Neurosurgeons need to touch exact points on a patient's head, guided by scans. Our buyers are hospitals that move equipment between theatres and have no mechanics on site. They need a robot on a wheeled cart: a six-axis arm with a force sensor and pointer, a touch screen, and a link that holds the patient's head clamp in a fixed place relative to the arm.

The surgeon must be able to lead the arm by hand. During surgery the cart must neither roll nor rock. If mains fails or a stop is pressed, the arm must stay where it is, and staff must still be able to move it clear of the patient. Everything is wiped down daily.

The maker is a small machine builder with three-axis mills, no moulding presses and a limited tooling budget.

| Need | Target or limit |
|---|---|
| Volume | 60 a year |
| Payload | 4 kg, centred 100 mm ahead of the tool flange |
| Tool flange | ISO 9409-1-31.5-4-M5 |
| Pointer reach, 1,000 mm above the floor | at least 500 mm from the arm's upright axis |
| Pointer returns to a point | within 0.1 mm |
| Knock on the pointer's tip | 30 N, no lasting bend |
| Head clamp coupling | starburst, 40 mm across, M12 |
| Coupling height | settable from 700 to 800 mm |
| Sideways load on the coupling | 100 N |
| Rear shelf | 250 N anywhere |
| Width of the wheeled base, castors turned any way | 800 mm at most |
| Mass | 210 kg at most |
| Screen mount | VESA 100 |
| Supply | 230 V, 1,400 W at most |
| Works cost | €45,000 at most |
| Patterns, moulds and forming tools | €60,000 at most in all |

## Design

### What the head and the payload ask for

Two things set the design: the distance between skull and pointer must not drift, and 4 kg must hang at full stretch.

The arm's shoulder axis stands 1,200 mm above the floor. With the upper arm 305 mm and the forearm 300 mm long, the wrist centre reaches 605 mm. The pointer sits 313 mm beyond the wrist, and its tip stands 43 mm to the side of the last axis. With the stem upright and the tip 1,000 mm above the floor, the wrist is 113 mm above the shoulder axis. That leaves √(605² − 113²) = 594 mm, or 551 mm when the tip points back toward the cart.

At full stretch the payload gives 4 × 9.81 × 0.775 = 30 N m at the shoulder. I estimate the links at 13 kg, centred 330 mm out, which adds 42 N m.

### Choices that shape the machine

| Question | Chosen | Rejected | Why it loses |
|---|---|---|---|
| Where the arm and head link meet | one 20 mm plate | link on the frame's foot, arm on its top | four 676 mm uprights sway about 0.03 mm under 100 N, a third of the tip's allowance |
| Gearing | strain wave | planetary, 3 arcmin of play | 0.00087 rad × 918 mm = 0.8 mm at the tip |
| J2 and J3 motors | beside the joint, on belts | in line with the gear | a 114 mm motor would stand 176 mm from the arm's middle; the belt cover ends at 91 mm |
| Standing still | four lifting feet | braked castors | play in swivels and tyres would pull on the head |
| Arm links | sand castings | milled from solid | the shoulder alone needs a 20 kg block, with rooms a three-axis cutter cannot reach |
| Body shells and arm covers | formed sheet, sintered nylon | injection moulding | eight cover moulds at perhaps €8,000 each would already spend the tooling money |

### Torque, joint by joint

"Gives" is the joint's continuous rating; its motor can deliver a little more in every case.

| Joint | Needs, N m | Gives, N m |
|---|---|---|
| J1 | 28 (30 N knock × 0.918 m) | 63 |
| J2 | 72 | 87 |
| J3 | 30 | 40 |
| J4 | 6.8, wrist bent square | 22 |
| J5 | 6.8 | 7.8 |
| J6 | carries 4 kg up to 89 mm off its axis | 3.5 |

J2's 400 W motor gives 1.27 × 1.2 × 100 × 0.7 = 107 N m through belt and gear, so the gear sets the limit. J5 is the tightest. A 30 N knock at the tip puts 30 × 0.313 = 9.4 N m on it, above its continuous figure but below its 23 N m peak.

J2, J3 and J5 turn in forks. Each has a second bearing across from its gear, so the bearing beside the gear does not take the tilt alone. J5 has no room for a complete gear unit; a flat gear set with a separate 50 mm bearing goes there. Every joint has a spring-applied brake, which is to hold the arm when power goes. J1, J2, J3 and J5 end on rubber-sleeved pins.

### Holding the head

A 35 mm square stainless beam slides 150 mm in a guide under the plate and latches every 30 mm. A bronze gib takes out its side play. A 25 mm upright rod carries a slit clamp block, which carries the link rod and its toothed end. The coupling face moves from 648 to 851 mm above the floor.

100 N sideways acts 210 mm from the upright rod: 21 N m. The long clamping lever should hold 60 N m, still to be tested. The rod bends under 100 × 246 mm = 24.6 N m, which is 24 MPa at its 22 mm spigot.

### A cart that passes doors and must not tip

The body is narrow, so lobes on the floor plate carry the castors outboard on a 490 mm track. With the brake pedals turned outward the base measures 708 mm.

The feet stand inside the body, about 140 mm from the middle. At 175 kg they resist 1,717 × 0.14 = 240 N m. The arm stretched sideways, the screen (about 6 kg, 0.4 m out) swung to the same side and 100 N on the coupling together ask for 72 + 24 + 85 = 181 N m. The castors hang 3 mm clear of the floor and catch the cart if it leans further, with their wheels turned inward up to 1,717 × 0.209 = 359 N m. A 150 N push at 1.5 m, as in medical stability tests, adds 225 N m: 406 in all, enough to tip it over them. The feet must therefore stand 260 mm out, a tenth more than 406 / 1,717 = 0.236 m, and far enough from the castors to let them turn. That takes a wider floor plate and room in the side panels; tipping toward the nose has then to be worked out.

The transformer and battery lie on the floor plate, to keep the weight low. The controller and computer stand on a tray above.

### What each family is made of

| Pieces | Material | Process, and what it asks |
|---|---|---|
| Floor plate, uprights, rails, bars | mild steel S235 | laser-cut or sawn, welded; 40 × 40 × 3 tube throughout |
| Reference plate | aluminium 6061-T6 | milled; pin holes and blind threads in one set-up |
| Base, shoulder, upper arm, elbow, forearm | aluminium A356 | sand cast with 1.5° draft; seats, joint faces, pockets and holes machined |
| Wrist body, clamp block | aluminium 6061-T6 | milled |
| Arm covers | PA12 | sintered, walls mostly 2.5 mm, painted |
| Deck, nose, side panels | ABS | vacuum formed; draft and large radii |
| Trunnions, rotor shafts | steel C45 | turned; bearing seats in one chucking |
| Head beam, rods, rosette | stainless 304 | sawn or turned, then milled or drilled |
| Probe and pointer | stainless 420 | turned, hardened, ground |
| Tray, hangers, motor plates | mild steel S235 | laser-cut, zinc plated; tray and hangers also bent |

Motors, gears, bearings, brakes, force sensor, castors, feet, screen and its arm, and all electrical units are bought.

### Power, and wires through turning joints

An isolation transformer and a 1,500 VA battery unit feed the controller, the computer and the 24 V supply. Uncapped, these would take 4.3, 1.1 and 0.7 A: 6.1 × 230 = 1,403 W, or 1,547 W with perhaps 5% lost in each of the two units before them. The controller is therefore capped at 3 A, which slows hard moves: 4.8 × 230 × 1.05² = 1,217 W. A held button and a selector release one brake at a time from the battery, so a dead arm can be led away.

The arm's harness runs through the hollow J1 and J4 gears, in tubes of 22 and 13 mm bore. It crosses the forks on the side away from the belts. J6's leads lie in a spiral round J5's trunnion. The sensor's 3.8 mm cable hangs outside in loops.

### Building and servicing it

The frame is welded and coated; castors, feet, plate and beam guide follow. The loaded tray slides in from the rear before the rear wall closes. The arm is built and wired on a stand, then hoisted on to one round and one diamond pin. Its covers and pointer come next, then the deck, screen and side panels; the nose then slides on from the front, because its collar is open toward the seam. A 240 × 440 mm rear door gives access to the units on the tray and the encoders' backup cell.

### Check against the brief

The model that follows lacks the thicker head link, the feet's wider stance, their stopping by themselves, the screen's switches and a catch for the arm if a belt tears. All of them must be made before its release.

- **Volume, 60 a year:** not shown. No process needs a hard mould, but the hours that 60 sets take on the maker's mills have to be worked out.
- **Payload:** met; J5 is tightest at 6.8 of 7.8 N m, with link masses estimated.
- **Tool flange, VESA 100, starburst with M12:** met, with four M5 on 31.5 mm, four M4 100 mm apart, and 40 mm across. The starburst's 24 teeth must be checked against the hospitals' clamps.
- **Reach:** met, 551 mm at worst against 500.
- **Return within 0.1 mm:** to be tested.
- **Guided by scans:** not shown; how the skull is matched to the images, and how closely, has to be worked out.
- **30 N knock:** to be tested. The probe sees 30 × 173 mm = 5.2 N m, about 100 MPa across the pin hole in its shank, and the thin pointer about 370 MPa near its tip; J5 relies on its peak torque.
- **Coupling height:** met, 648 to 851 mm against 700 to 800; the thicker beam and clamp block raise the lower end by some 30 mm.
- **100 N on the coupling:** met for strength, 24 MPa in the upright rod where 304 yields at about 200; clamp grip to be tested.
- **Head in a fixed place:** missed. With the beam drawn out and the clamp block at the top, 100 N moves the coupling about 0.66 mm: 0.41 from the upright rod, mostly twist, 0.05 from the link rod and 0.20 from the beam. To stay within the tip's 0.1 mm they must be 50, 30 and 60 mm thick, in a larger guide and clamp block: 0.41 × (25/50)⁴ + 0.05 × (25/30)⁴ + 0.20 × (35/60)⁴ = 0.07 mm; give in the joints between them has to be tested.
- **Shelf:** to be tested. 250 N on the middle of the rear rim gives 144 MPa in the steel core; a load at a corner gives more, and the printed rim is unproven.
- **Width:** met, 708 of 800 mm.
- **Mass:** to be weighed. The estimate is 175 kg; the thicker beam and rods add 11 kg, and guide, clamp block and floor plate perhaps 7 kg more, which makes 193 kg.
- **Supply:** to be tested. With the controller capped at 3 A, the units and their losses take 4.8 × 230 × 1.05² = 1,217 W. That leaves 183 W for charging the battery; the draw while it charges has to be measured.
- **No rolling:** met; self-locking feet lift the castors 3 mm clear.
- **Holding the arm:** not shown. J2's brake must hold 72 / 120 = 0.6 N m; the bought motors' brake torques have to be checked. What catches the arm if a belt tears is still to be designed.
- **Clearing a dead arm:** to be tested. The battery releases one brake at a time, and staff must bear the weight on that joint. Freed at full stretch, J2 could drop the arm on the patient. Drives that are dead or stopped short their motor windings, which slows the fall. Its speed, and the push it then takes to lead the arm, are still to be tested.
- **No rocking:** missed. The feet stand too close together to take a push, and all four run out to the same length, so an uneven floor can leave one short. Each must stop by itself once it bears its load; how uneven a floor 3 mm of lift allows has to be worked out.
- **Leading by hand, daily wiping:** to be tested. A force sensor behind the pointer reads the surgeon's hand; rubber lips and grommets close the deck's openings.
- **No mechanics on site:** open; who resets J4 and J6 when the encoders' cell is flat must be asked of the hospitals.
- **Works cost and tooling:** not costed; quotes have to be asked for. Sand castings, formed shells, sintered covers and bought drives serve them.

These weak spots stay open:

- The arm can reach the screen, its post and the cart. The controller must keep it off post and cart, and hold it still unless switches show the screen in a set place. That place, and the switches with their wiring, have still to be worked out.
- Beyond +151° of J3 the forearm clears the upper arm only near two positions of J4; the controller must keep the two links apart.
- J4 and J6 have no stops and are set with a level; the controller must keep them from winding up the cables that cross them.
- The outside sensor cable may limit J6's useful turn; that is to be tested.

design.py (build123d, millimetres) builds the pieces and their assembly, and ends with product, the parts list, where each made piece names the folder of its shop programs. Its other words: bodies: what moves as one, the first standing still; joins: how the copies of a body hold; joints: a tree, each at 0 in the pose drawn; stops: copies that meet at the end of a range; couples: gears, screws, belts and cables; order: each copy with the way it comes from, and how far; show: about six seconds of the product at work; beside: lies by the product; yearly: how many are made in a year; spec: the ratings, loads, sizes and flows of such a product; drives: what moves each axis; tools: tool points with their payload; harnesses: wires and cables with their ends, holds and runs, cut to length. Part 1 of 6:

FILE: design.py
"""Neurosurgical robot: a six-axis arm with force sensor and pointer, on a cart with monitor and head link."""
import math
from functools import cache
from types import SimpleNamespace as Sizes
from typing import NamedTuple

from build123d import *


CENTRE = [(0, 0)]
PITCH = {2: 0.4, 2.5: 0.45, 3: 0.5, 4: 0.7, 5: 0.8, 6: 1, 8: 1.25, 10: 1.5, 12: 1.75, 16: 2}
CLEARANCE = {2: 2.4, 2.5: 2.9, 3: 3.4, 4: 4.5, 5: 5.5, 6: 6.6, 8: 9, 10: 11}
HEADS = {  # across, high, key
    "Cap": {2: (3.8, 2, 1.5), 2.5: (4.5, 2.5, 2), 3: (5.5, 3, 2.5), 4: (7, 4, 3), 5: (8.5, 5, 4), 6: (10, 6, 5), 8: (13, 8, 6)},
    "Button": {3: (5.7, 1.65, 2), 4: (7.6, 2.2, 2.5), 5: (9.5, 2.75, 3)},
    "Set": {3: (3, 0, 1.5), 4: (4, 0, 2), 6: (6, 0, 3)}}
RIVET_NUT = {5: (7, 12), 6: (9, 14)}  # hole, length
CLINCH_NUT = {3: (4.2, 6.3, 1.5), 4: (5.4, 7.9, 2)}  # hole, across, high
FLANGE_NUT = {4: (7, 10, 4.5), 5: (8, 11.8, 5)}  # key, flange, high
STANDARDS = {"Cap": "ISO4762", "Button": "ISO7380", "Set": "ISO4026"}
FIT = 0.03  # a spigot is this much under its bore
TIGHT = 0.02  # a pressed seat is this much over its bore
SLIP = 0.02  # a bought shaft is this much under its hub
JOURNAL = 0.012  # a bearing's seat, k5
BOND = 0.04  # room for retaining compound
LEAD_IN = 0.5
DRAFT = 1.5
CLOCK_PIN, CLOCK_DEPTH = 3, 4  # a dowel clocks each joint between J6 and the tool
DIAMOND_LAND, DIAMOND_FLANK = 1, 30  # the pin beside a pilot or a round dowel is a diamond pin


class Holes(NamedTuple):
    """Like holes in one face. The face looks along axis and lies at that coordinate; spots are the two other coordinates."""
    axis: str
    at: float
    spots: list
    d: float
    depth: float
    kind: str = "drill"  # drill, tap, ream, seat (bored to H7) or sunk (flat-bottomed)
    through: bool = False


class Pocket(NamedTuple):
    """A milled pocket: a polygon and discs (d, spots), less the bosses (d, spots) that stand in it."""
    axis: str
    at: float
    depth: float
    corners: list
    rounds: list = []
    bosses: list = []
    radius: float = 4.5


def clear(axis, at, spots, thread, depth):
    return Holes(axis, at, spots, CLEARANCE[thread], depth, "drill", True)


def tapped(axis, at, spots, thread, depth, through=False):
    return Holes(axis, at, spots, thread, depth, "tap", through)


def reamed(axis, at, spots, d, depth, through=False):
    return Holes(axis, at, spots, d, depth, "ream", through)


def seat(axis, at, spots, d, depth, through=False):
    return Holes(axis, at, spots, d, depth, "seat", through)


def sunk(axis, at, spots, d, depth, through=False):
    return Holes(axis, at, spots, d, depth, "sunk", through)


def pierced(axis, at, spots, d, depth):
    return Holes(axis, at, spots, d, depth, "drill", True)


def pin_seat(axis, at, spots):
    """A clocking dowel is pressed into this."""
    return reamed(axis, at, spots, CLOCK_PIN - TIGHT, CLOCK_DEPTH)


def pin_hole(axis, at, spots):
    """A clocking dowel slips into this."""
    return reamed(axis, at, spots, CLOCK_PIN + SLIP, CLOCK_DEPTH + 0.5)


def polar(circle, angles, centre=(0, 0)):
    return [(centre[0] + circle / 2 * math.cos(math.radians(a)), centre[1] + circle / 2 * math.sin(math.radians(a))) for a in angles]


def ring(circle, count, start=0, centre=(0, 0)):
    return polar(circle, [start + 360 * k / count for k in range(count)], centre)


def grid(us, vs):
    return [(u, v) for u in us for v in vs]


def square(wide, high, centre=(0, 0)):
    return grid((centre[0] - wide / 2, centre[0] + wide / 2), (centre[1] - high / 2, centre[1] + high / 2))


# ---------------------------------------------------------------- the arm: x forward, y to its left, z up
MOUNT_Z = 855
SHOULDER_HEIGHT = 345
UPPER_ARM = 305
ELBOW_OFFSET = 10
FOREARM = 300
WRIST = 70
POSE = {"J1": 0, "J2": 32, "J3": 81, "J4": -8, "J5": 66, "J6": -30}  # from the arm standing straight up
LIMITS = {"J1": (-170, 170), "J2": (-120, 120), "J3": (-125, 155), "J4": (-270, 270), "J5": (-120, 120), "J6": (-360, 360)}
J3_SPOT = (0, UPPER_ARM)
J4_SPOT = (0, ELBOW_OFFSET)
COVER_WALL = 2.5
COVER_GAP = 0.4
COVER_BOSS = 10
SCREW_WELL, SCREW_WELL_HIGH = 6.2, 25
COVER_HOLE = 3.6  # ISO 273 coarse for M3, as a sintered cover's length scatters

# Rows of a link: place along it, back, front, right, left, fullness, lean. Along x, back is the top.
SHOULDER_ROWS = [(-190, -82, 82, -82, 82, 0, 0), (-170, -82, 82, -82, 82, 0, 0), (-148, -81, 81, -88, 88, 0.05, 1), (-115, -78, 78, -89, 90, 0.15, 2),
                 (-80, -66, 66, -88, 91, 0.5, 4), (-50, -64, 64, -86, 92, 0.72, 4), (-20, -66, 66, -85, 92, 0.85, 4), (0, -66, 66, -85, 92, 0.85, 4)]
UPPER_ROWS = [(0, -50, 40, -46, 46, 0.9, 1.5), (30, -56, 39, -46, 46, 0.9, 1.5), (68, -60, 36, -47, 47, 0.9, 1.5), (88, -62, 33, -53, 50, 0.85, 1.5),
              (108, -63, 31, -66, 57, 0.8, 1.5), (128, -65, 29, -79, 69, 0.75, 1.5), (150, -66, 28, -81, 78, 0.75, 1.5), (185, -66, 28, -81, 81, 0.75, 1.5),
              (245, -59, 39, -81, 81, 0.75, 1.5), (UPPER_ARM, -51, 51, -81, 81, 0.75, 1.5)]
ELBOW_ROWS = [(-64, -36, 16, -36, 36, 0.6, 1.5), (-46, -49, 31, -43, 43, 0.75, 1.5), (-20, -54, 41, -46, 46, 0.8, 1.5), (10, -55, 44, -46, 46, 0.8, 1.5),
              (80, -56, 41, -46, 46, 0.8, 1.5), (158, -56, 36, -46, 46, 0.82, 1.5)]
FOREARM_ROWS = [(-154, -45, 45, -52, 55, 0.8, 1.5), (-88, -45, 45, -52, 55, 0.8, 1.5), (-58, -44, 44, -47, 55, 0.8, 1.5), (0, -43, 43, -47, 55, 0.8, 1.5)]

# Hollow drives of J1 and J4, along z from the reducer's seat
J1 = Sizes(flange=115, thick=9, circle=102, bolt=4, body=90, depth=27.5, out_z=21, out_d=76, out_circle=57, out_bolt=4,
           bore=29, shaft=35, in_z=-33.5, in_d=42, in_circle=35.5,
           stator=85, gap=63, stack=13, coils=5.5, stack_z=-48, rotor_bore=51, sleeve=48, sleeve_bore=42, web=5,
           can=100, pilot=112, rim=140, rim_thick=10, floor_z=-55, end_z=-63, ears=ring(128, 8, 22.5), ear_bolt=6,
           brake=90, brake_high=18, brake_pilot=64, brake_spots=ring(74, 4, 45), brake_bolt=4, scale=62, scale_bore=46,
           tube=25, tube_wall=1.5, tube_from=-91, tube_to=29, stay=16, stay_spot=(-39, 8))
J4 = Sizes(flange=84, thick=7, circle=74, bolt=3, body=64, depth=28.5, out_z=20, out_d=54, out_circle=40, out_bolt=3,
           bore=19, shaft=24, in_z=-35.5, in_d=39, in_circle=33,
           stator=50, gap=36, stack=14, coils=4, stack_z=-61, rotor_bore=27, sleeve=25, sleeve_bore=19, web=4,
           can=58, pilot=69, rim=104, rim_thick=6, floor_z=-66, end_z=-72, ears=square(66, 66), ear_bolt=4,
           brake=56, brake_high=15, brake_pilot=36, brake_spots=ring(44, 4, 45), brake_bolt=3, scale=34, scale_bore=24,
           tube=15, tube_wall=1, tube_from=-97, tube_to=27, stay=30, stay_spot=(5, -21.5))
EAR = 10
P_CLIP_FOOT, RING_TERMINAL = 2, 0.8
LARGE_CLIP, MIDDLE_CLIP, SMALL_CLIP = 6.5, 5.5, 3.8
LEAD_HOLE = 6
SCALE_GAP, SCALE_HIGH = 2, 6
BRAKE_SPIGOT, BRAKE_HUB_GAP = 2, 1
TUBE_BEARING = (15, 21, 4)  # it carries the tail of J4's cable tube in the rotor shaft
READER = (10, 20, 9)
for drive in (J1, J4):
    drive.flange_spots, drive.out_spots, drive.in_spots = ring(drive.circle, 12), ring(drive.out_circle, 12), ring(drive.in_circle, 6)
    drive.back_z = drive.end_z - drive.brake_high
    drive.tail_z = drive.back_z - SCALE_GAP - SCALE_HIGH - 1
    drive.reader_x = drive.scale / 2 + 0.5 + READER[0] / 2
    drive.reader_spots = grid([drive.reader_x], (-6.5, 6.5))
    drive.lead_z = drive.stack_z - drive.coils / 2
    drive.out_holes = [tapped("+Z", drive.out_z, drive.out_spots, drive.out_bolt, 2 * drive.out_bolt + 1)]
    drive.in_holes = [tapped("-Z", drive.in_z, drive.in_spots, 3, 4.5, True)]
    drive.brake_holes = [clear("-Z", drive.back_z, drive.brake_spots, drive.brake_bolt, drive.brake_high), tapped("-Z", drive.back_z, drive.reader_spots, 2.5, 5),
                         tapped("-Z", drive.back_z, [drive.stay_spot], 3, 7)]
    drive.can_holes = [tapped("+Z", 0, drive.flange_spots, drive.bolt, min(drive.rim_thick, 8), drive is J4), clear("+Z", 0, drive.ears, drive.ear_bolt, drive.rim_thick),
                       tapped("-Z", drive.end_z, drive.brake_spots, drive.brake_bolt, drive.floor_z - drive.end_z, True),
                       Holes("+Y", drive.can / 2, [(0, drive.lead_z)], LEAD_HOLE, (drive.can - drive.stator) / 2 + 2, through=True)]
    drive.sleeve_holes = [clear("+Z", drive.in_z, drive.in_spots, 3, drive.web)]

# Belt-driven joints J2, J3 and J5: reducer, its carrier, the bearing, trunnion and end stop across from it, the belt stage
# Bearings are (bore, outside, width). J2 and J3 have the case lengths of the cup gears 25 and 20; J5 is the flat gear set 17.
HTD3 = Sizes(pitch=3, wide=9, back=0.8, land=0.38, tooth=[(0.35, 1.15), (0.65, 0.94), (0.88, 0.55), (0.95, 0)], groove=(2.1, 1.3), face=10.3, flange=1.2)
GT2 = Sizes(pitch=2, wide=6, back=0.4, land=0.25, tooth=[(0.25, 0.72), (0.5, 0.45), (0.58, 0)], groove=(1.3, 0.8), face=7, flange=0.8)
MOTOR_400 = Sizes(frame=60, long=114, flange=6, spots=ring(70, 4, 45), bolt=5, pilot=50, shaft=14, reach=22)
MOTOR_200 = Sizes(frame=54, long=92, flange=5, spots=ring(60, 4, 45), bolt=4, pilot=40, shaft=11, reach=20)
MOTOR_50 = Sizes(frame=40, long=79, flange=5, spots=ring(46, 4, 45), bolt=4, pilot=30, shaft=8, reach=13)
ROLL_MOTOR = Sizes(stages=[(40, 32), (28, 52), (22, 68)], long=68, spots=ring(36, 4, 45), pilot=20, shaft=6, reach=13)  # stator, brake and encoder, each with where it ends
J5_SOCKET_Z = -52  # the J5 motor's socket is in its side
J2 = Sizes(d=85, long=46, out_d=62, out_spots=ring(48, 8, 22.5), out_bolt=6, web=8, back_spots=ring(74, 10), bolt=4, carrier=104, plate=4, motor_plate=5,
           rim_spots=ring(95, 5, 4) + ring(95, 5, 32), scallops=ring(102, 5, 54), scallop=22, fork=50, wall=58, far_wall=58, hub=48.5,
           bearing=(50, 65, 7), trunnion=98, trunnion_thick=5, trunnion_bore=42, trunnion_spots=ring(76, 6), trunnion_bolt=4,
           input=Sizes(shaft=14, reach=22), input_bearing=(15, 28, 7), pilot_bearing=(10, 19, 5), nose=36, stop=Sizes(circle=86, angle=30, pin=8, long=20, d=12, reach=4.5),
           belt=HTD3, teeth=(48, 40), belt_teeth=137, centres=139.45, toward=-90, pulley_z=9, set_screw=4, motor=MOTOR_400)
J3 = Sizes(d=70, long=38, out_d=50, out_spots=ring(36, 6, 30), out_bolt=5, web=6, back_spots=ring(61, 9), bolt=3, carrier=87, plate=3, motor_plate=4,
           rim_spots=ring(79, 3, 48) + ring(79, 3, 80) + ring(79, 3, 112), scallops=ring(84, 3, 20), scallop=22, fork=48.5, wall=55, far_wall=55, hub=47,
           bearing=(40, 52, 7), trunnion=71, trunnion_thick=3, trunnion_bore=33, trunnion_spots=ring(62, 4, 45), trunnion_bolt=3,
           input=Sizes(shaft=11, reach=20), input_bearing=(12, 24, 6), pilot_bearing=(8, 16, 4), nose=30, stop=Sizes(circle=66, angle=90, pin=6, long=16, d=9, reach=4),
           belt=HTD3, teeth=(32, 32), belt_teeth=140, centres=162, toward=-98.5, pulley_z=7, set_screw=4, motor=MOTOR_200)
J5 = Sizes(d=60, long=12.5, out_d=26, out_spots=ring(19.5, 8, 22.5), out_bolt=3, back_spots=ring(54, 8, 22.5), bolt=3, carrier=73, plate=3, motor_plate=3,
           rim_spots=polar(66, (45, 90, 135, 180, -135, -90, -45)), scallops=[(36, 0)], scallop=12, fork=29.5, wall=38, far_wall=35, hub=28,
           bearing=(20, 32, 7), trunnion=50, trunnion_thick=2.5, trunnion_bore=15, trunnion_spots=ring(42, 4, 45), trunnion_bolt=3,
           input=Sizes(shaft=6, reach=13), input_bearing=(7, 14, 3.5), pilot_bearing=(5, 11, 3), stop=Sizes(circle=62, angle=90, pin=6, long=14, d=9, reach=3),
           spline=5, cup=44, cup_floor=3.5, step=(48, 1.5), journal_flange=4, output_bearing=(50, 62, 6),
           belt=GT2, teeth=(30, 30), belt_teeth=114, centres=84, toward=180, pulley_z=4.3, set_screw=3, motor=MOTOR_50)
J6 = Sizes(flange=56, thick=6, spots=ring(48, 6, 30), body=42, depth=20, out_z=7, out_d=30, out_spots=ring(13, 4), pilot=6, head_z=-4, pin=polar(25, [-90]))
STOP_PLAY = 0.5  # round a stop in its groove
END_ROOM = 0.5  # behind each trunnion's bearing, whose outer ring finds its place before the compound sets
SHAFT_FLAT = 0.5
SET_SCREW = 5
PILOT_DEPTH = 1.5  # each link is centred on its reducer's output
BELT_TAKE_UP = 2  # length of the slots in the motor plates
J2.plate_corners = [(-30, -29, 4), (30, -29, 4), (43, -20, 5), (43, 22, 5), (30, 30, 4), (-30, 30, 4), (-43, 22, 5), (-43, -20, 5)]
J2.plate_spots = square(75, 28)
J3.plate_corners = [(-27, -27, 5), (27, -27, 4), (40, -16, 4), (40, 15, 4), (27, 21, 2), (27, 27, 3), (19, 33, 3), (19, 44, 4), (-19, 44, 4), (-19, 30, 2), (-27, 24, 3)]
J3.plate_spots = [(35, -9), (35, 9), (-12, 37), (12, 37)]
J5.plate_corners = [(-23, -31, 5), (23, -31, 5), (23, 31, 5), (-23, 31, 5)]
J5.plate_spots = square(32, 53)
for joint, axis_spot in ((J2, (0, 0)), (J3, J3_SPOT), (J5, (0, 0))):
    joint.spot, joint.motor_spot = axis_spot, polar(2 * joint.centres, [joint.toward], axis_spot)[0]
    joint.out = joint.wall - joint.long  # the output face, from the middle of the fork
    joint.shafts = (joint.input, joint.motor)
    joint.stop.spots = polar(joint.stop.circle, [joint.stop.angle], axis_spot)
    joint.stop.floor = joint.hub - joint.stop.reach - STOP_PLAY
    joint.carrier_holes = [clear("+Z", joint.plate, joint.back_spots + joint.rim_spots, joint.bolt, joint.plate)]
    joint.plate_holes = [tapped("+Z", joint.motor_plate, joint.motor.spots, joint.motor.bolt, joint.motor_plate, True)]
    joint.trunnion_holes = [clear("+Z", joint.trunnion_thick, joint.trunnion_spots, joint.trunnion_bolt, joint.trunnion_thick)]
J2.span, J3.span, J5.span = LIMITS["J2"], [end - 90 for end in LIMITS["J3"]], LIMITS["J5"]  # the elbow housing is drawn square to the upper arm
for joint in (J2, J3):
    joint.back_holes = [tapped("+Z", 0, joint.back_spots, joint.bolt, 2 * joint.bolt + 0.5)]
    joint.out_holes = [tapped("-Z", -joint.long, joint.out_spots, joint.out_bolt, 2 * joint.out_bolt + 1)]
    joint.input_z, joint.pilot_z = joint.plate - 1 - joint.input_bearing[2], -0.58 * joint.long - joint.pilot_bearing[2]  # the inner faces of the input shaft's two bearings
J5.input_z, J5.pilot_z, J5.journal_z = -J5.step[1], -J5.long, -J5.spline - J5.journal_flange - 0.5 - J5.output_bearing[2]
J5.back_holes, J5.out_holes = [clear("+Z", 0, J5.back_spots, J5.bolt, J5.spline)], [clear("-Z", -J5.long, J5.out_spots, J5.out_bolt, J5.cup_floor)]
J5.journal_holes = [tapped("+Z", -J5.spline, J5.back_spots, J5.bolt, J5.journal_flange + 0.5, True)]
J6.back_holes = [sunk("+Z", J6.thick, ROLL_MOTOR.spots, 4.3, J6.thick - J6.head_z), clear("-Z", -J6.depth, ROLL_MOTOR.spots, 2, J6.depth), clear("+Z", J6.thick, J6.spots, 3, J6.thick)]
J6.out_holes = [tapped("+Z", J6.out_z, J6.out_spots, 3, 6), sunk("+Z", J6.out_z, CENTRE, J6.pilot, 2.5), pin_hole("+Z", J6.out_z, J6.pin)]
ROLL_MOTOR_HOLES = [tapped("+Z", 0, ROLL_MOTOR.spots, 2, 5)]


def about(centre, spots):
    return [(centre[0] + u, centre[1] + v) for u, v in spots]


def fork_holes(joint, side):
    """What a fork has for its joint: the reducer and the motor on one side (1 left, -1 right), the trunnion on the other."""
    near, far = ("+Y", "-Y")[::side]
    thick, far_thick, far_face = joint.wall - joint.fork, joint.far_wall - joint.fork, -side * joint.far_wall
    return [seat(near, side * joint.wall, [joint.spot], joint.d, thick, True),
            tapped(near, side * joint.wall, about(joint.spot, joint.rim_spots) + about(joint.motor_spot, joint.plate_spots), joint.bolt, thick, True),
            seat(far, far_face, [joint.spot], joint.bearing[1] + 1, far_thick, True), reamed(far, far_face, joint.stop.spots, joint.stop.pin - TIGHT, far_thick, True),
            tapped(far, far_face, about(joint.spot, joint.trunnion_spots), joint.trunnion_bolt, far_thick, True)]


def hub_holes(joint, side):
    """What the link inside the fork has: a pilot and bolt holes for the reducer's output, and a seat for the bearing."""
    near, far = ("+Y", "-Y")[::side]
    return [seat(near, side * (joint.out + PILOT_DEPTH), CENTRE, joint.out_d, PILOT_DEPTH), clear(near, side * joint.out, joint.out_spots, joint.out_bolt, joint.web),
            sunk(far, -side * joint.hub, CENTRE, joint.bearing[1] - 3, joint.hub + joint.out - joint.web), seat(far, -side * joint.hub, CENTRE, joint.bearing[1] + BOND, joint.bearing[2])]


# Base, from its mounting face
FOOT, FOOT_THICK, FOOT_CORNER, FOOT_SPOT_FACE, FOOT_EDGE = 180, 17, 28, 2, 87.5
FOOT_BOLTS, FOOT_DOWELS = square(140, 140), [(50, 78), (-50, -78)]
BASE_D, BASE_BORE, BASE_HIGH = 160, 144, 159
LEDGE_Z, LEDGE_THICK = 106, 14
J1_SEAT = LEDGE_Z + J1.rim_thick
BOX_X, BOX_HALF, BOX_STEP, BOX_HIGH = -135, 58, 11, 100
BOX_WINDOW = [(-45, 20, 8), (45, 20, 8), (45, 86, 8), (-45, 86, 8)]
BOX_SPOTS = square(102, 66, (0, 55))
J1.stop = Sizes(z=142, tip=62, pin=8, long=24, d=12, reach=9)  # it stands in from the base's rear wall
STOP_BOSS, STOP_BOSS_X = 24, -J1.stop.tip - J1.stop.long  # a boss rises from the box and holds the pin to its tail
BASE_HOLES = [sunk("+Z", FOOT_THICK, FOOT_BOLTS, 16, FOOT_SPOT_FACE), Holes("+Z", FOOT_THICK, FOOT_BOLTS, 10, FOOT_THICK, through=True), reamed("-Z", 0, FOOT_DOWELS, 6 + SLIP, 9),
              sunk("+Z", BASE_HIGH, CENTRE, BASE_BORE, BASE_HIGH - LEDGE_Z), sunk("+Z", LEDGE_Z, CENTRE, J1.pilot, LEDGE_THICK, True),
              tapped("+Z", LEDGE_Z, J1.ears, J1.ear_bolt, LEDGE_THICK, True), tapped("-X", BOX_X, BOX_SPOTS, 4, 9.5),
              reamed("-X", STOP_BOSS_X - 1, [(0, J1.stop.z)], J1.stop.pin - TIGHT, 2 - STOP_BOSS_X - BASE_BORE / 2, True)]
PLATE_THICK = 4
CELL_HEADER = (8, -13)  # the plug of the encoders' cell goes through a window
EARTH_SPOTS = {"base": (34, 28), "shoulder": (-36, -20), "upper arm": (-38, 228), "elbow": (4, 36), "forearm": (-92, 31)}  # an M3 screw bonds each link
SOCKET_SPOT, SOCKET_D, SOCKET_FLANGE, SOCKET_OUT, SOCKET_IN = (21, 55), 34, 42, 18, 14
SOCKET_SPOTS = square(33, 33)
CELL_BOARD, CELL_BOARD_SPOT, CELL_BOARD_SPOTS = (40, 60), (-23, 53), [(-15, -25), (15, 25), (15, -25), (-15, 25)]
BOARD_THICK, STANDOFF = 1.6, 8
SOCKET_PLATE_HOLES = [tapped("-X", BOX_X - PLATE_THICK, about(SOCKET_SPOT, SOCKET_SPOTS) + about(CELL_BOARD_SPOT, CELL_BOARD_SPOTS) + [EARTH_SPOTS["base"]], 3, PLATE_THICK, True)]

# Shoulder, from the J2 axis
SHOULDER_WALL = 6
SKIRT_Z, FLOOR_Z, FLOOR_THICK = -184, -98, 8
J1_OUT_Z = J1_SEAT + J1.out_z - SHOULDER_HEIGHT
WELL_Z = J1_OUT_Z + 8
SHOULDER_HUB = [(0, -216), (42, -216), (68, -190), (68, -180), (0, -180)]
STOP_LUG, STOP_LEAD = [(44, -208), (67, -208), (67, -186), (44, -186)], math.radians(180 - LIMITS["J1"][1])  # its flanks meet the base's buffer
STOP_LUG_HALF = J1.stop.tip * math.sin(STOP_LEAD) - J1.stop.d / 2 * math.cos(STOP_LEAD)
SHOULDER_GAP = [(-104, -146), (-43, FLOOR_Z, 20), (46, FLOOR_Z, 20), (104, -134), (104, 90), (-104, 90)]
SHOULDER_FLARE = [(110, J2.fork), (-45, J2.fork), (-80, 67), (-110, 67)]  # the fork opens to the rear, where the upper arm leans back into it
SHOULDER_LUG = [(0, -174), (7, -174, 2), (6, -160, 4), (0, -156)]
SHOULDER_SEAM_R, SHOULDER_SEAM_L, SHOULDER_COVER_Z = -66, 78, -173
SHOULDER_CAP = (150, [(0, 17)])
SHOULDER_SPOTS_R = polar(102, (54, 126, 198, 342)) + [(-49, -85), (49, -85)]
SHOULDER_SPOTS_L = ring(88, 3, 90)
SHOULDER_HEAD_R, SHOULDER_HEAD_L = -72, 83.5
BLANK_SPOTS, BLANK_X = [(-54, -112), (-54, -143)], 56
BADGE_Z, BADGE_Y, BADGE, BADGE_THICK, BADGE_SPOTS = -145, 91, (42, 21), 1.5, [(-12, 0), (12, 0)]
LID_D, LID_THICK, LID_HOLE, LID_SPOTS = 83, 2, 68, ring(76, 2)
LID_Z = FLOOR_Z - 2
SHOULDER_POCKETS = [Pocket("-Y", SHOULDER_SEAM_R, 8, [(-53, 0), (53, 0), (53, -125), (43, -171), (-43, -171), (-53, -125)], [(107, CENTRE)], [(11, SHOULDER_SPOTS_R)]),
                    Pocket("-Y", -J2.wall, 8, about(J2.motor_spot, [(-31, -31), (31, -31), (31, 32), (-31, 32)]))]
SHOULDER_TIE_BARS = [("Y", (-46, -166), -52, 66)]
TRUNNION_STAY = (-9, 43)
TIE_BAR = 8
SHOULDER_HOLES = [sunk("+Y", SHOULDER_SEAM_L, CENTRE, J2.trunnion + 1, SHOULDER_SEAM_L - J2.wall), *fork_holes(J2, -1), tapped("-Y", SHOULDER_SEAM_R, SHOULDER_SPOTS_R, 3, 7),
                  tapped("+Y", BADGE_Y, about((0, BADGE_Z), BADGE_SPOTS), 3, 6),
                  seat("-Z", J1_OUT_Z - PILOT_DEPTH, CENTRE, J1.out_d, PILOT_DEPTH), seat("-Z", J1_OUT_Z, CENTRE, J1.tube, 8, True), clear("-Z", J1_OUT_Z, J1.out_spots, J1.out_bolt, 8),
                  tapped("+Z", LID_Z, LID_SPOTS, 3, 6, True), sunk("+X", BLANK_X + 14, BLANK_SPOTS, 7, 14), tapped("+X", BLANK_X, BLANK_SPOTS, 3, 7)]
J2.trunnion_holes.append(tapped("+Z", J2.trunnion_thick, [(x, -z) for x, z in SHOULDER_SPOTS_L] + [TRUNNION_STAY, EARTH_SPOTS["shoulder"]], 3, J2.trunnion_thick, True))

# Upper arm, from the J2 axis
UPPER_WALL = 6
HUB_R = 61
UPPER_GAP = [(-95, 161), (-25, 212, 10), (-8, 212, 10), (36, 127), (80, 127), (80, 380), (-95, 380)]
UPPER_WEB = [(-95, 153), (-23, 205), (-12, 205), (32, 120), (80, 120), (80, 380), (-95, 380)]  # inside of the fork's root
UPPER_SEAM, UPPER_COVER_Z = 60, 135
TAIL_Y, TAIL_Z = -38, 68  # the right cover runs down a ramp to here
UPPER_SPOTS = polar(84, (20, 140), J3_SPOT) + [(28, 240), (-49, 250), (19, 172), (-57, 182)]
UPPER_MOUTHS = (20, 140, -12, 172, 0, 180)  # the way from each screw to the cover's rim
UPPER_HEAD = 66
TAIL_SPOTS = [((21, 118), -53), ((23, 82), -41), ((-47, 88), -43)]  # with the level of each one's spot face
HATCH_X, HATCH, HATCH_SPOTS = -53, (-31, 31, 36, 102), square(50, 54, (0, 69))
UPPER_CLIP_X, UPPER_CLIP_Z = -66.5, 168
CLIP, CLIP_SPOTS, CABLE_D = (36, 14, 6), [(-13, 0), (13, 0)], 3.8
PAD_STOCK, PAD_FACING = 2, [(-24, -13), (24, -13), (24, 13), (-24, 13)]  # each clip sits on a faced pad
UPPER_STAYS = [(-22, 185), (-12, 245)]  # for the harness's clips
UPPER_POCKET = [(-44, 305), (44, 305), (32, 245), (21, 185), (21, 118), (-57, 118), (-59, 185), (-52, 245)]
UPPER_POCKETS = [Pocket("-Y", -UPPER_SEAM, 5, UPPER_POCKET[:4] + [(21, 112), (-57, 112)] + UPPER_POCKET[6:], [(89, [J3_SPOT])], [(COVER_BOSS, UPPER_SPOTS)]),
                 Pocket("+Y", UPPER_SEAM, 5, UPPER_POCKET[:4] + [(21, 140), (-58, 140)] + UPPER_POCKET[6:], [(89, [J3_SPOT])], [(COVER_BOSS, UPPER_SPOTS)]),
                 Pocket("-Y", -J3.wall, 9, about(J3.motor_spot, [(-28, -29), (28, -29), (28, 29), (-28, 29)]))]
UPPER_TIE_BARS = [("Z", (-8, 29), 60, 92), ("X", (30, 58), -56, 35), ("X", (30, 94), -56, 30)]
UPPER_HOLES = [*hub_holes(J2, -1), *fork_holes(J3, -1), tapped("-Y", -UPPER_SEAM, UPPER_SPOTS, 3, 7), tapped("+Y", UPPER_SEAM, UPPER_SPOTS, 3, 7),
               tapped("+Y", J3.wall, UPPER_STAYS + [EARTH_SPOTS["upper arm"]], 3, J3.wall - J3.fork + 4, True),
               *[hole for spot, y in TAIL_SPOTS for hole in (sunk("-Y", y - 4, [spot], 5, 4), tapped("-Y", y, [spot], 3, 6))],
               tapped("-X", HATCH_X, HATCH_SPOTS, 3, 7, True), tapped("-X", UPPER_CLIP_X, about((0, UPPER_CLIP_Z), CLIP_SPOTS), 3, 8, True)]
UPPER_POCKETS += [Pocket("-X", HATCH_X - 12, 12, [(HATCH[0], HATCH[2]), (HATCH[1], HATCH[2]), (HATCH[1], HATCH[3]), (HATCH[0], HATCH[3])]),
                  Pocket("-X", HATCH_X, 8, [(-10, 50), (20, 50), (20, 94), (-20, 94), (-20, 60)]),
                  Pocket("-X", UPPER_CLIP_X - PAD_STOCK, PAD_STOCK, about((0, UPPER_CLIP_Z), PAD_FACING))]

# Elbow housing, from the J3 axis
ELBOW_WALL = 5
ELBOW_REAR, ELBOW_FRONT, ELBOW_RING = -46, 151, 43
J4_SEAT = 135
ELBOW_BULKHEAD = 115
CAP_SPOTS, CAP_HEAD = square(54, 50, (0, 9)), -56
ELBOW_CLIP_X, ELBOW_CLIP_Z = 55, 56.5
ELBOW_POCKETS = [Pocket("+X", ELBOW_FRONT, ELBOW_FRONT - J4_SEAT + J4.rim_thick, [], [(J4.flange + 1, [J4_SPOT]), (EAR + 2, about(J4_SPOT, J4.ears)), (22, about(J4_SPOT, square(56, 56)))], radius=0),
                 Pocket("-X", ELBOW_REAR, 9, [(-14, -17), (21, -17), (21, 28), (-14, 28)]),
                 Pocket("+Z", ELBOW_CLIP_Z + PAD_STOCK, PAD_STOCK, [(ELBOW_CLIP_X + x, y) for y, x in PAD_FACING])]
ELBOW_HOLES = [*hub_holes(J3, -1), seat("+X", J4_SEAT - J4.rim_thick, [J4_SPOT], J4.pilot, 14, True), tapped("+X", J4_SEAT - J4.rim_thick, about(J4_SPOT, J4.ears), J4.ear_bolt, 7),
               tapped("-X", ELBOW_REAR, CAP_SPOTS, 3, 7), tapped("-X", ELBOW_REAR, [EARTH_SPOTS["elbow"]], 3, 9, True),
               tapped("+Z", ELBOW_CLIP_Z, [(ELBOW_CLIP_X, y) for y, _ in CLIP_SPOTS], 3, 8, True)]

# Forearm, from the wrist's centre
J4_OUT_X = J4_SEAT + J4.out_z - FOREARM
FOREARM_REAR, FOREARM_WEB = J4_OUT_X - PILOT_DEPTH, 7
FOREARM_GAP = [(70, -64), (70, 64), (-76, 64), (-48, 18, 20), (-48, -18, 20), (-76, -64)]
FOREARM_ROOM = [(-68, 39, 4), (-54, 16, 10), (-54, -16, 10), (-68, -39, 4)]
FOREARM_SEAM, FOREARM_HEAD_R, FOREARM_HEAD_L = 38, -40, 42
FOREARM_SPOTS = [(36, 0), (-29, 35), (-29, -35), (-136, 34), (-136, -34)]
FITTING_SPOTS, FITTING_Z = square(26, 22, (-92, 0)), 43  # threads for fittings, closed by screws
FOREARM_STAY = (-52, -16)
FOREARM_POCKET = [(0, -37), (0, 37), (-141, 38), (-141, -38)]
FOREARM_POCKETS = [Pocket("+Y", J5.wall, J5.wall - J5.fork, about(J5.motor_spot, [(-22, -21), (22, -21), (22, 21), (-22, 21)])),
                   Pocket("-Y", -FOREARM_SEAM, FOREARM_SEAM - J5.far_wall, FOREARM_POCKET, [(74, CENTRE)], [(9, FOREARM_SPOTS)]),
                   Pocket("-Y", -J5.far_wall, J5.far_wall - J5.fork, [(-132, -24), (-62, -24), (-62, 24), (-132, 24)])]
FOREARM_TIE_BARS = [("Y", (-116, 28), -32, 32)]
FOREARM_PORT = 48  # the driver reaches the J4 screws through the fork's root
FOREARM_HOLES = [*fork_holes(J5, 1), sunk("+X", -47, CENTRE, FOREARM_PORT, 13, True), tapped("+Y", FOREARM_SEAM, FOREARM_SPOTS, 3, 5), tapped("-Y", -FOREARM_SEAM, FOREARM_SPOTS, 3, 5),
                 tapped("-Y", -J5.far_wall, [FOREARM_STAY], 3, 5), tapped("-Y", -J5.far_wall, [EARTH_SPOTS["forearm"]], 3, J5.far_wall - J5.fork, True),
                 seat("-X", FOREARM_REAR, CENTRE, J4.out_d, PILOT_DEPTH), reamed("-X", J4_OUT_X, CENTRE, J4.tube, FOREARM_WEB, True),
                 clear("-X", J4_OUT_X, J4.out_spots, J4.out_bolt, FOREARM_WEB), sunk("+Z", FITTING_Z + 2, FITTING_SPOTS, 7.5, 2), tapped("+Z", FITTING_Z, FITTING_SPOTS, 4, 4, True)]

# Wrist body, from the wrist's centre
WRIST_R, NECK_HALF, NECK_D, NECK_FROM = 41, 31, 64, 36
J6_SEAT = 54
WRIST_BOSS, WRIST_RELIEF = 45, 58  # the flexspline's boss, and the groove round it that the journal ends in
J5_BEARING_Y = J5.wall + J5.journal_z
WRIST_HOLES = [sunk("+Y", J5.hub, CENTRE, WRIST_RELIEF, J5.hub - J5.out - 1), seat("+Y", J5.out + 1, CENTRE, J5.out_d, 1), tapped("+Y", J5.out, J5.out_spots, J5.out_bolt, 8, True),
               sunk("-Y", -J5.hub, CENTRE, J5.bearing[1] - 3, 18), seat("-Y", -J5.hub, CENTRE, J5.bearing[1] + BOND, J5.bearing[2]),
               sunk("+X", J6_SEAT, CENTRE, 30, 90), sunk("+X", J6_SEAT, CENTRE, 41, 82), seat("+X", J6_SEAT, CENTRE, J6.body, 21), tapped("+X", J6_SEAT, J6.spots, 3, 7)]
WRIST_GROOVES = [(J5.output_bearing[1] + BOND, J5_BEARING_Y), (WRIST_RELIEF, J5_BEARING_Y - 0.5)]  # outside and floor

# Tool, along z from the flange's face. The flange is ISO 9409-1-31.5-4-M5.
FLANGE_D, FLANGE_THICK, FLANGE_RECESS = 40, WRIST - J6_SEAT - J6.out_z, (20, 6)
FLANGE_SPOTS, FLANGE_PIN = ring(31.5, 4, 45), polar(31.5, [90])
FLANGE_HOLES = [tapped("+Z", 0, FLANGE_SPOTS, 5, FLANGE_THICK, True), reamed("+Z", 0, FLANGE_PIN, 5, FLANGE_THICK, True), clear("+Z", -FLANGE_RECESS[1], J6.out_spots, 3, 3),
                pin_seat("-Z", -FLANGE_THICK, J6.pin)]
ADAPTER_D, ADAPTER_SKIRT, ADAPTER_THICK = 60, 5, 7
ADAPTER_SPOTS, ADAPTER_PIN, SENSOR_RIM_PIN, SENSOR_HUB_PIN = ring(50, 4), polar(50, [45]), polar(63, [225]), polar(44, [-90])
ADAPTER_HOLES = [sunk("+Z", ADAPTER_THICK, FLANGE_SPOTS, 10, 3), clear("+Z", ADAPTER_THICK - 3, FLANGE_SPOTS, 5, 4), reamed("+Z", ADAPTER_THICK, FLANGE_PIN, 5 - TIGHT, ADAPTER_THICK, True),
                 tapped("+Z", ADAPTER_THICK, ADAPTER_SPOTS, 4, 8), pin_seat("+Z", ADAPTER_THICK, ADAPTER_PIN)]
SENSOR_PLATE_D, SENSOR_D, SENSOR_FROM, SENSOR_TO, SENSOR_PILOT = 72, 76, 15, 45, 20
SENSOR_RIM_SPOTS, SENSOR_HUB_SPOTS = ring(63, 6, 15), ring(44, 4, 45)
BACK_PLATE_HOLES = [sunk("+Z", SENSOR_FROM, ADAPTER_SPOTS, 8, 4.4), clear("+Z", SENSOR_FROM - 4.4, ADAPTER_SPOTS, 4, 3.6), tapped("+Z", SENSOR_FROM, SENSOR_RIM_SPOTS, 3, 5),
                    reamed("+Z", SENSOR_FROM, ADAPTER_PIN, CLOCK_PIN + SLIP, SENSOR_FROM - ADAPTER_THICK, True), pin_seat("+Z", SENSOR_FROM, SENSOR_RIM_PIN)]
SENSOR_HOLES = [sunk("+Z", SENSOR_TO, SENSOR_RIM_SPOTS, 6, 4), clear("+Z", SENSOR_TO, SENSOR_RIM_SPOTS, 3, 30), tapped("+Z", SENSOR_TO + 1, SENSOR_HUB_SPOTS, 5, 8),
                pin_hole("-Z", SENSOR_FROM, SENSOR_RIM_PIN), pin_hole("+Z", SENSOR_TO + 1, SENSOR_HUB_PIN)]
FRONT_PLATE_TO, MOUNT_TO, MOUNT_D = 58, 70, 66
MOUNT_PINS = dict(zip((5, 6), ring(46, 2)))  # two unlike dowels: the pointer fits one way round only
FRONT_PLATE_HOLES = [sunk("+Z", FRONT_PLATE_TO, SENSOR_HUB_SPOTS, 10, 6), clear("+Z", FRONT_PLATE_TO - 6, SENSOR_HUB_SPOTS, 5, 6), tapped("+Z", FRONT_PLATE_TO, CENTRE, 6, 14, True),
                     *(reamed("+Z", FRONT_PLATE_TO, [spot], d - TIGHT, 6) for d, spot in MOUNT_PINS.items()), pin_seat("-Z", SENSOR_TO + 1, SENSOR_HUB_PIN)]
PROBE_SPOT, PROBE_SHANK, PROBE_TIP = (0, 21), 10, 250
PROBE = [(8, MOUNT_TO), (7, 132), (5, 134), (3.5, PROBE_TIP - LEAD_IN), (3, PROBE_TIP)]
POINTER_Z, POINTER_D, POINTER_LENGTH = PROBE_TIP - 7, 3, 25
PROBE_BUSH, PROBE_BUSH_FLOOR = 20, 2  # it insulates the probe from the arm
MOUNT_HOLES = [clear("+Z", MOUNT_TO, CENTRE, 6, 12), seat("+Z", MOUNT_TO, [PROBE_SPOT], PROBE_BUSH, 12, True),
               reamed("+Z", MOUNT_TO, [MOUNT_PINS[5]], 5, 12, True), reamed("+Z", MOUNT_TO, [MOUNT_PINS[6]], 6 + FIT, 12, True)]
PROBE_HOLES = [reamed("+Y", 4, [(0, POINTER_Z)], POINTER_D + FIT, 8, True)]  # room for tin-silver solder, which leaves the hardness
PROBE_PIN, PROBE_PIN_SPOT = (3, 12), (0, MOUNT_TO - 5)  # a cross pin keeps and clocks the probe in the bush, and ends well short of the mount
PROBE_HOLES.append(pierced("+Y", PROBE_SHANK / 2, [PROBE_PIN_SPOT], PROBE_PIN[0], PROBE_SHANK))
PROBE_BUSH_HOLES = [pierced("+Y", PROBE_BUSH / 2, [PROBE_PIN_SPOT], PROBE_PIN[0] + 0.3, PROBE_BUSH)]  # epoxy fills it round the pin
PLUG_SPOT, PLUG_FROM, PLUG_THREAD, PLUG_HIGH, PLUG_TAIL, PLUG_TURN = (-46, 28), -12, 6, 20, 22, 240

# ---------------------------------------------------------------- the cart: its nose looks to -y, the arm's axis is the origin
CART_HALF, SKIRT_BOTTOM, SEAM_Y, SEAM_GAP = 200, 151, 16, 1
DECK_Z, DECK_SLOPE, DECK_REAR, DECK_CROWN, DECK_EDGE = 924, 6.5, 666, 530, 14
NOSE_Y, NOSE_CROWN, NOSE_R = -133, 730, 190
NOSE_DRAFT = 1.2  # the pedestal's top falls toward the nose
PLATEAU_Z, PLATEAU_LENGTH = 1024, 315
PEDESTAL_R, PEDESTAL_DEPTH, PEDESTAL_DRAFT, PEDESTAL_BLEND, PEDESTAL_EDGE = 120, 300, 1.5, 14, 10
GRIP_Y, GRIP_Z, GRIP_LENGTH, GRIP_R = 608, 1002, 264, 22
NICHE_Y, NICHE_Z, NICHE_LENGTH, NICHE_R, NICHE_DRAFT = -114, 565, 110, 38, 15
NICHE_WINDOW = (-21, 21, 546, 609, 4)
DECK_WALL, NOSE_WALL, PANEL_WALL = 3.3, 3.3, 3.7
TURRET_HOLE, POST_SPOT, POST_D, POST_WALL, POST_TOP = 171, (0, 349), 45, 4, 1140
GROMMETS = {"Sensor grommet": ((-35, 140), 32, CABLE_D), "Monitor grommet": ((-22, 396), 32, 10.5), "Post grommet": (POST_SPOT, 50, POST_D - 1)}  # spot, hole, bore; each closes on what passes it
WIPER, WIPER_THICK = (163, 192), 1.5  # a lip under the turret's hole, which presses on the shoulder's skirt
STOP_SPOT, STOP_HOLE = (58, 470), 23  # the emergency stop stands on the deck, behind the plateau
SADDLE, SADDLE_SPOTS = (-120, 120, 545, 622), grid((-105, -35, 35, 105), [557])  # it takes the forces on the grip into the frame
PANEL_SIDE = [(-105, SKIRT_BOTTOM, 40), (-105, 912, NOSE_R), (628, 995.5, 25), (628, SKIRT_BOTTOM, 40)]
PANEL_X, PANEL_PROUD, PANEL_DEPTH, PANEL_DRAFT, PANEL_EDGE = 200.5, 2, 22, 3, 20
GLUE = 0.1
YOKE_Z, YOKE_HIGH, YOKE_BORE, YOKE_REAR = 976, 20, 196, 112
COLLAR_SPOTS, COLLAR_HEAD_Y = [(-112, YOKE_Z), (112, YOKE_Z)], -17
COLLAR_HOLES = [sunk("-Y", COLLAR_HEAD_Y - 45, COLLAR_SPOTS, 12, 45)]
NOSE_HOLES = [COLLAR_HOLES[0]._replace(depth=62, kind="drill", through=True)]
CHIN_SPOTS, CHIN_HALF, CHIN_REAR, CHIN_HIGH = [(-60, -72), (60, -72)], 80, -60, 24
INSERT = {3: 4, 4: 8, 5: 10}

# Frame and running gear
FLOOR_BOTTOM, FLOOR_TOP, FLOOR_HALF = 135, 147, 190
FLOOR_SIDE = [(75, -90, 40), (245, -207, 24), (280, -170, 24), (FLOOR_HALF, -25, 80), (FLOOR_HALF, 500, 40), (270, 565, 20), (270, 610, 18)]  # its lobes carry the castors outboard
TUBE, TUBE_WALL, TUBE_CORNER = 40, 3, 5
UPRIGHT_X, FRONT_Y, MIDDLE_Y, REAR_Y = 165, -30, 360, 590
SIDES = (-UPRIGHT_X, UPRIGHT_X)
INSIDE_X = UPRIGHT_X - TUBE / 2
TABLE_THICK, BAR_THICK, BAR_WIDE = 20, 12, 50
BAR_TOP = MOUNT_Z - TABLE_THICK
UPRIGHT_TOP, REAR_TOP, RAIL_Z = BAR_TOP - BAR_THICK, 950, 780
SADDLE_Z = REAR_TOP + BAR_THICK
CASTOR_SPOTS, CASTOR_D, CASTOR_TRAIL = grid((-245, 245), (-170, REAR_Y)), 100, 36
JACKS = [((-140, -80), 0), ((-152, 470), 90), ((140, -80), 0), ((152, 470), 90)]  # spot and turn of each electric foot
JACK, JACK_TOP, JACK_FLANGE, JACK_BOLTS = 46, 335, (90, 8), [(-35, 0), (35, 0)]
JACK_RAM, JACK_PAD, JACK_STROKE, JACK_LIFT = 28, 40, 30, 3
JACK_BOTTOM, CASTOR_AXLE = FLOOR_BOTTOM - JACK_FLANGE[1], (CASTOR_TRAIL, CASTOR_D / 2 + JACK_LIFT)
TRAY_Z, TRAY_HALF, TRAY_THICK, TRAY_FLANGE, TRAY_NOTCH = 430, INSIDE_X - 3, 2, 20, (-115, 115, 515, 700, 12)
TRAY_ENDS, LEDGE = (FRONT_Y - 15, REAR_Y + 15), (25, 8)
TRAY_BOLTS = grid((LEDGE[0] / 2 - INSIDE_X, INSIDE_X - LEDGE[0] / 2), (20, 540))
PANEL_BOLT_Z, REAR_BOLT_Z, WALL_BOLT_Z = (370, 808), (320, 715), (190, 520, 905)
PANEL_SPOTS = grid((FRONT_Y, MIDDLE_Y), PANEL_BOLT_Z) + grid([REAR_Y], REAR_BOLT_Z)
BAR_SPOTS = grid((-125, 125), (-12, 12))
TABLE_CORNERS = [(-185, -55, 8), (-98, -55, 8), (-72, -92, 20), (72, -92, 20), (98, -55, 8), (185, -55, 8), (185, 400, 8), (-185, 400, 8)]
TABLE_BOLTS = about((0, FRONT_Y), BAR_SPOTS) + about((0, MIDDLE_Y), BAR_SPOTS)
LEG_SPOTS, HANGER_BOLTS = grid((-88, 88), (135, 290)), grid((-68, 68), (18, 108))
POST_FOOT, POST_FOOT_SPOTS = (90, 10, 62, 60), ring(76, 4, 45)
TABLE_HOLES = [sunk("+Z", MOUNT_Z, CENTRE, 60, TABLE_THICK, True), sunk("+Z", MOUNT_Z, [(-35, 225)], 40, TABLE_THICK, True), clear("+Z", MOUNT_Z, TABLE_BOLTS, 8, TABLE_THICK),
               clear("+Z", MOUNT_Z, LEG_SPOTS, 5, TABLE_THICK), tapped("+Z", MOUNT_Z, FOOT_BOLTS + HANGER_BOLTS, 8, TABLE_THICK, True),
               tapped("+Z", MOUNT_Z, about(POST_SPOT, POST_FOOT_SPOTS), 6, 12), reamed("+Z", MOUNT_Z, [(y, -x) for x, y in FOOT_DOWELS], 6 - TIGHT, 8)]
UPRIGHT_HOLES, REAR_UPRIGHT_HOLES = (  # the head of a panel's screw passes the inner wall
    [clear("+X", TUBE / 2, grid([0], levels), 5, TUBE_WALL), pierced("-X", -TUBE / 2, grid([0], levels), 10, TUBE_WALL)]
    for levels in (PANEL_BOLT_Z, REAR_BOLT_Z))
REAR_UPRIGHT_HOLES += [pierced("+Y", TUBE / 2, grid([0], WALL_BOLT_Z), RIVET_NUT[5][0], TUBE)]
SHELF_BOLTS = grid((-100, 0, 100), [RAIL_Z])
CELL, CELL_CLIP_X = (14.5, 50), -60  # the encoders' cell hangs under the cross rail, just inside the service door
RAIL_HOLES = [pierced("+Y", TUBE / 2, [(x, 0) for x, _ in SHELF_BOLTS], RIVET_NUT[6][0], TUBE_WALL), tapped("-Z", -TUBE / 2, [(CELL_CLIP_X, 8)], 3, TUBE_WALL, True)]
LEDGE_HOLES = [tapped("+Z", 0, [(0, y) for _, y in TRAY_BOLTS[:2]], 5, LEDGE[1], True)]
BAR_HOLES = [tapped("+Z", BAR_THICK, BAR_SPOTS, 8, BAR_THICK, True)]
POST_FOOT_HOLES = [clear("+Z", POST_FOOT[1], POST_FOOT_SPOTS, 6, POST_FOOT[1]), tapped("-X", -POST_FOOT[2] / 2, grid([0], (28, 48)), 6, 9, True)]

# Bought electrics: middle of the foot, level it stands on, size, foot screws
UNITS = {"Isolation transformer": ((0, 110), FLOOR_TOP, (220, 200, 130), 5), "Backup battery": ((-45, 375), FLOOR_TOP, (120, 250, 250), 5),
         "Arm controller": ((90, 280), TRAY_Z, (95, 360, 320), 4), "Computer": ((-92, 320), TRAY_Z, (85, 280, 260), 4),
         "Power supply": ((-5, 430), TRAY_Z, (60, 100, 70), 4), "Safety relay": ((-5, 150), TRAY_Z, (70, 90, 80), 4)}
UNIT_FOOT = 2
UNIT_SPOTS = {name: square(size[0] // 2, size[1] + 14, spot) for name, (spot, _, size, _) in UNITS.items()}
SOCKET_RIM, SOCKET_SIZES = 2, {"C13": (31, 23), "RJ45": (17, 16), "HDMI": (22, 11), "USB-A": (18, 10), "D-sub": (32, 14), "M40": (48, 48), "pluggable": (34, 14), "pluggable 3.81 14": (57, 14)}
SOCKETS = {key: (owner, kind, "+Y", UNITS[owner][0][1] + UNITS[owner][2][1] / 2, spot) for key, (owner, kind, spot) in {  # on their backs
    "primary": ("Isolation transformer", "C13", (85, 190)), "to battery": ("Isolation transformer", "C13", (45, 245)),
    "battery in": ("Backup battery", "C13", (-30, 215)), "to computer": ("Backup battery", "C13", (-86, 320)), "to supply": ("Backup battery", "C13", (-45, 320)),
    "to drives": ("Backup battery", "C13", (-4, 320)), "drives in": ("Arm controller", "C13", (90, 470)), "drives net": ("Arm controller", "RJ45", (65, 700)),
    "drives stop": ("Arm controller", "pluggable 3.81 8", (65, 560)), "brakes": ("Arm controller", "pluggable 3.81 7", (110, 640)),
    "computer in": ("Computer", "C13", (-108, 470)), "computer net": ("Computer", "RJ45", (-70, 665)), "video": ("Computer", "HDMI", (-112, 640)),
    "touch": ("Computer", "USB-A", (-112, 670)), "images": ("Computer", "USB-A", (-66, 635)), "hospital": ("Computer", "RJ45", (-66, 520)),
    "start": ("Computer", "pluggable 3.81 2", (-70, 560)), "serial": ("Computer", "D-sub 9", (-80, 600)), "supply in": ("Power supply", "C13", (-5, 452))}.items()}
SOCKETS |= {key: (owner, kind, "+Z", TRAY_Z + UNITS[owner][2][2], spot) for key, (owner, kind, spot) in {  # on their tops
    "trunk": ("Arm controller", "M40", (75, 432)), "supply out": ("Power supply", "pluggable 5.08 2", (-5, 430)), "relay power": ("Safety relay", "pluggable 3.81 2", (-5, 186)),
    "relay in": ("Safety relay", "pluggable 3.81 14", (-5, 148)), "relay out": ("Safety relay", "pluggable 3.81 8", (-5, 167))}.items()}
IO_BOARD, IO_BOARD_SPOT, IO_BOARD_SPOTS = (70, 90), (-5, 285), square(60, 80)
EARTH_SPOT = (50, 545)
FLOOR_HOLES = [tapped("+Z", FLOOR_TOP, CASTOR_SPOTS, 12, 12, True), clear("+Z", FLOOR_TOP, CHIN_SPOTS, 5, 12),
               tapped("+Z", FLOOR_TOP, [bolt for spot, turn in JACKS for bolt in ring(2 * JACK_BOLTS[1][0], 2, turn, spot)], 8, 12, True),
               tapped("+Z", FLOOR_TOP, UNIT_SPOTS["Isolation transformer"] + UNIT_SPOTS["Backup battery"] + [EARTH_SPOT], 5, 12, True)]
TRAY_SPOTS = [spot for name, unit in UNITS.items() if unit[1] == TRAY_Z for spot in UNIT_SPOTS[name]]

TRAY_HOLES = [pierced("+Z", TRAY_Z, spots, CLINCH_NUT[d][0], TRAY_THICK) for d, spots in ((4, TRAY_SPOTS), (3, about(IO_BOARD_SPOT, IO_BOARD_SPOTS)))]
TRAY_HOLES.append(clear("+Z", TRAY_Z, TRAY_BOLTS, 6, TRAY_THICK))

# Rear wall, door and what they carry
WALL_Y, WALL_THICK, WALL_TOP = REAR_Y + TUBE / 2, 1.5, SADDLE_Z - 1
WALL_FACE = WALL_Y + WALL_THICK
DOOR, DOOR_GAP = (-120, 120, 290, 730, 6), 2
HINGE_X, HINGE_Z, HINGE_SPOTS, HINGE_KNUCKLE = -121, (360, 660), grid([13], (-14, 14)), 5
LOCK_SPOT, LOCK_D = (92, 510), 19
LOCK_WASHER, LOCK_CAM_BACK = (4.3, 12, 1), -16.1  # ISO 7093, M4: it covers the cam's square hole
VENT_SPOTS, VENT = grid((-48, 36), range(322, 470, 14)), (70, 6)
FAN_SPOTS, FAN, FAN_THICK, FAN_BOLTS = [(-102, 885), (102, 885)], 80, 25, square(71.5, 71.5)
INLET_SPOT, PEDAL_SPOT, FOOT_SWITCH_SPOT = (95, 215), (20, 215), (350, -350)
CONTROLS = {  # in holes of 22.3, IEC 60947-5-1
    "start": ("Push button-1", (-38, 892)), "reset": ("Push button-2", (0, 892)), "release": ("Push button-3", (38, 892)), "images": ("USB socket-1", (-38, 852)),
    "feet": ("Key switch-1", (0, 852)), "selector": ("Brake selector-1", (38, 852)), "hospital": ("Network socket-1", (-80, 235))}
CONTROL_D, CONTROL_DEPTH = 22, 30
INLET, INLET_SPOTS = (29, 50), [(-20, 0), (20, 0)]  # IEC 60320 C14 with switch, fuses and filter
WALL_EARTH, DOOR_EARTH = (-134, 440), (-100, 580)
WALL_NUTS = [(HINGE_X - u, z + v) for z in HINGE_Z for u, v in HINGE_SPOTS] + about(INLET_SPOT, INLET_SPOTS)
DOOR_NUTS = [(HINGE_X + u, z + v) for z in HINGE_Z for u, v in HINGE_SPOTS]
WALL_HOLES, DOOR_HOLES = ([pierced("+Y", WALL_FACE, nuts, CLINCH_NUT[3][0], WALL_THICK), clear("+Y", WALL_FACE, [stud], 4, WALL_THICK)]
                          for nuts, stud in ((WALL_NUTS, WALL_EARTH), (DOOR_NUTS, DOOR_EARTH)))
FAN_HOLES = [tapped("-Z", 0, FAN_BOLTS, 4, 10)]

# Rear shelf
SHELF_Z, SHELF_THICK, SHELF_HALF, SHELF_REAR = 805, 24, 150, 810
CORE_THICK, CORE_HALF, CORE_REACH, CORE_DROP = 3, 125, 120, 42
SHELF_SPOTS = grid((-105, 105), (645, 715))

# Head link
BEAM, BEAM_Z, BEAM_FROM, BEAM_TO, BEAM_TRAVEL = 35, 587.5, -245, 150, (-30, 120)
GUIDE_HALF, GUIDE_END, GUIDE_BOTTOM, GUIDE_PLAY, TONGUE = 35, 100, 550, 0.1, (17, -156)
GUIDE_TOP = BEAM_Z + BEAM / 2 + GUIDE_PLAY
GUIDE_BOLTS, GUIDE_CAP_SPOTS, GUIDE_CAP_THICK = grid((-60, 0, 60), [561]), grid((-28, 28), (-80, -25, 30, 85)), 5
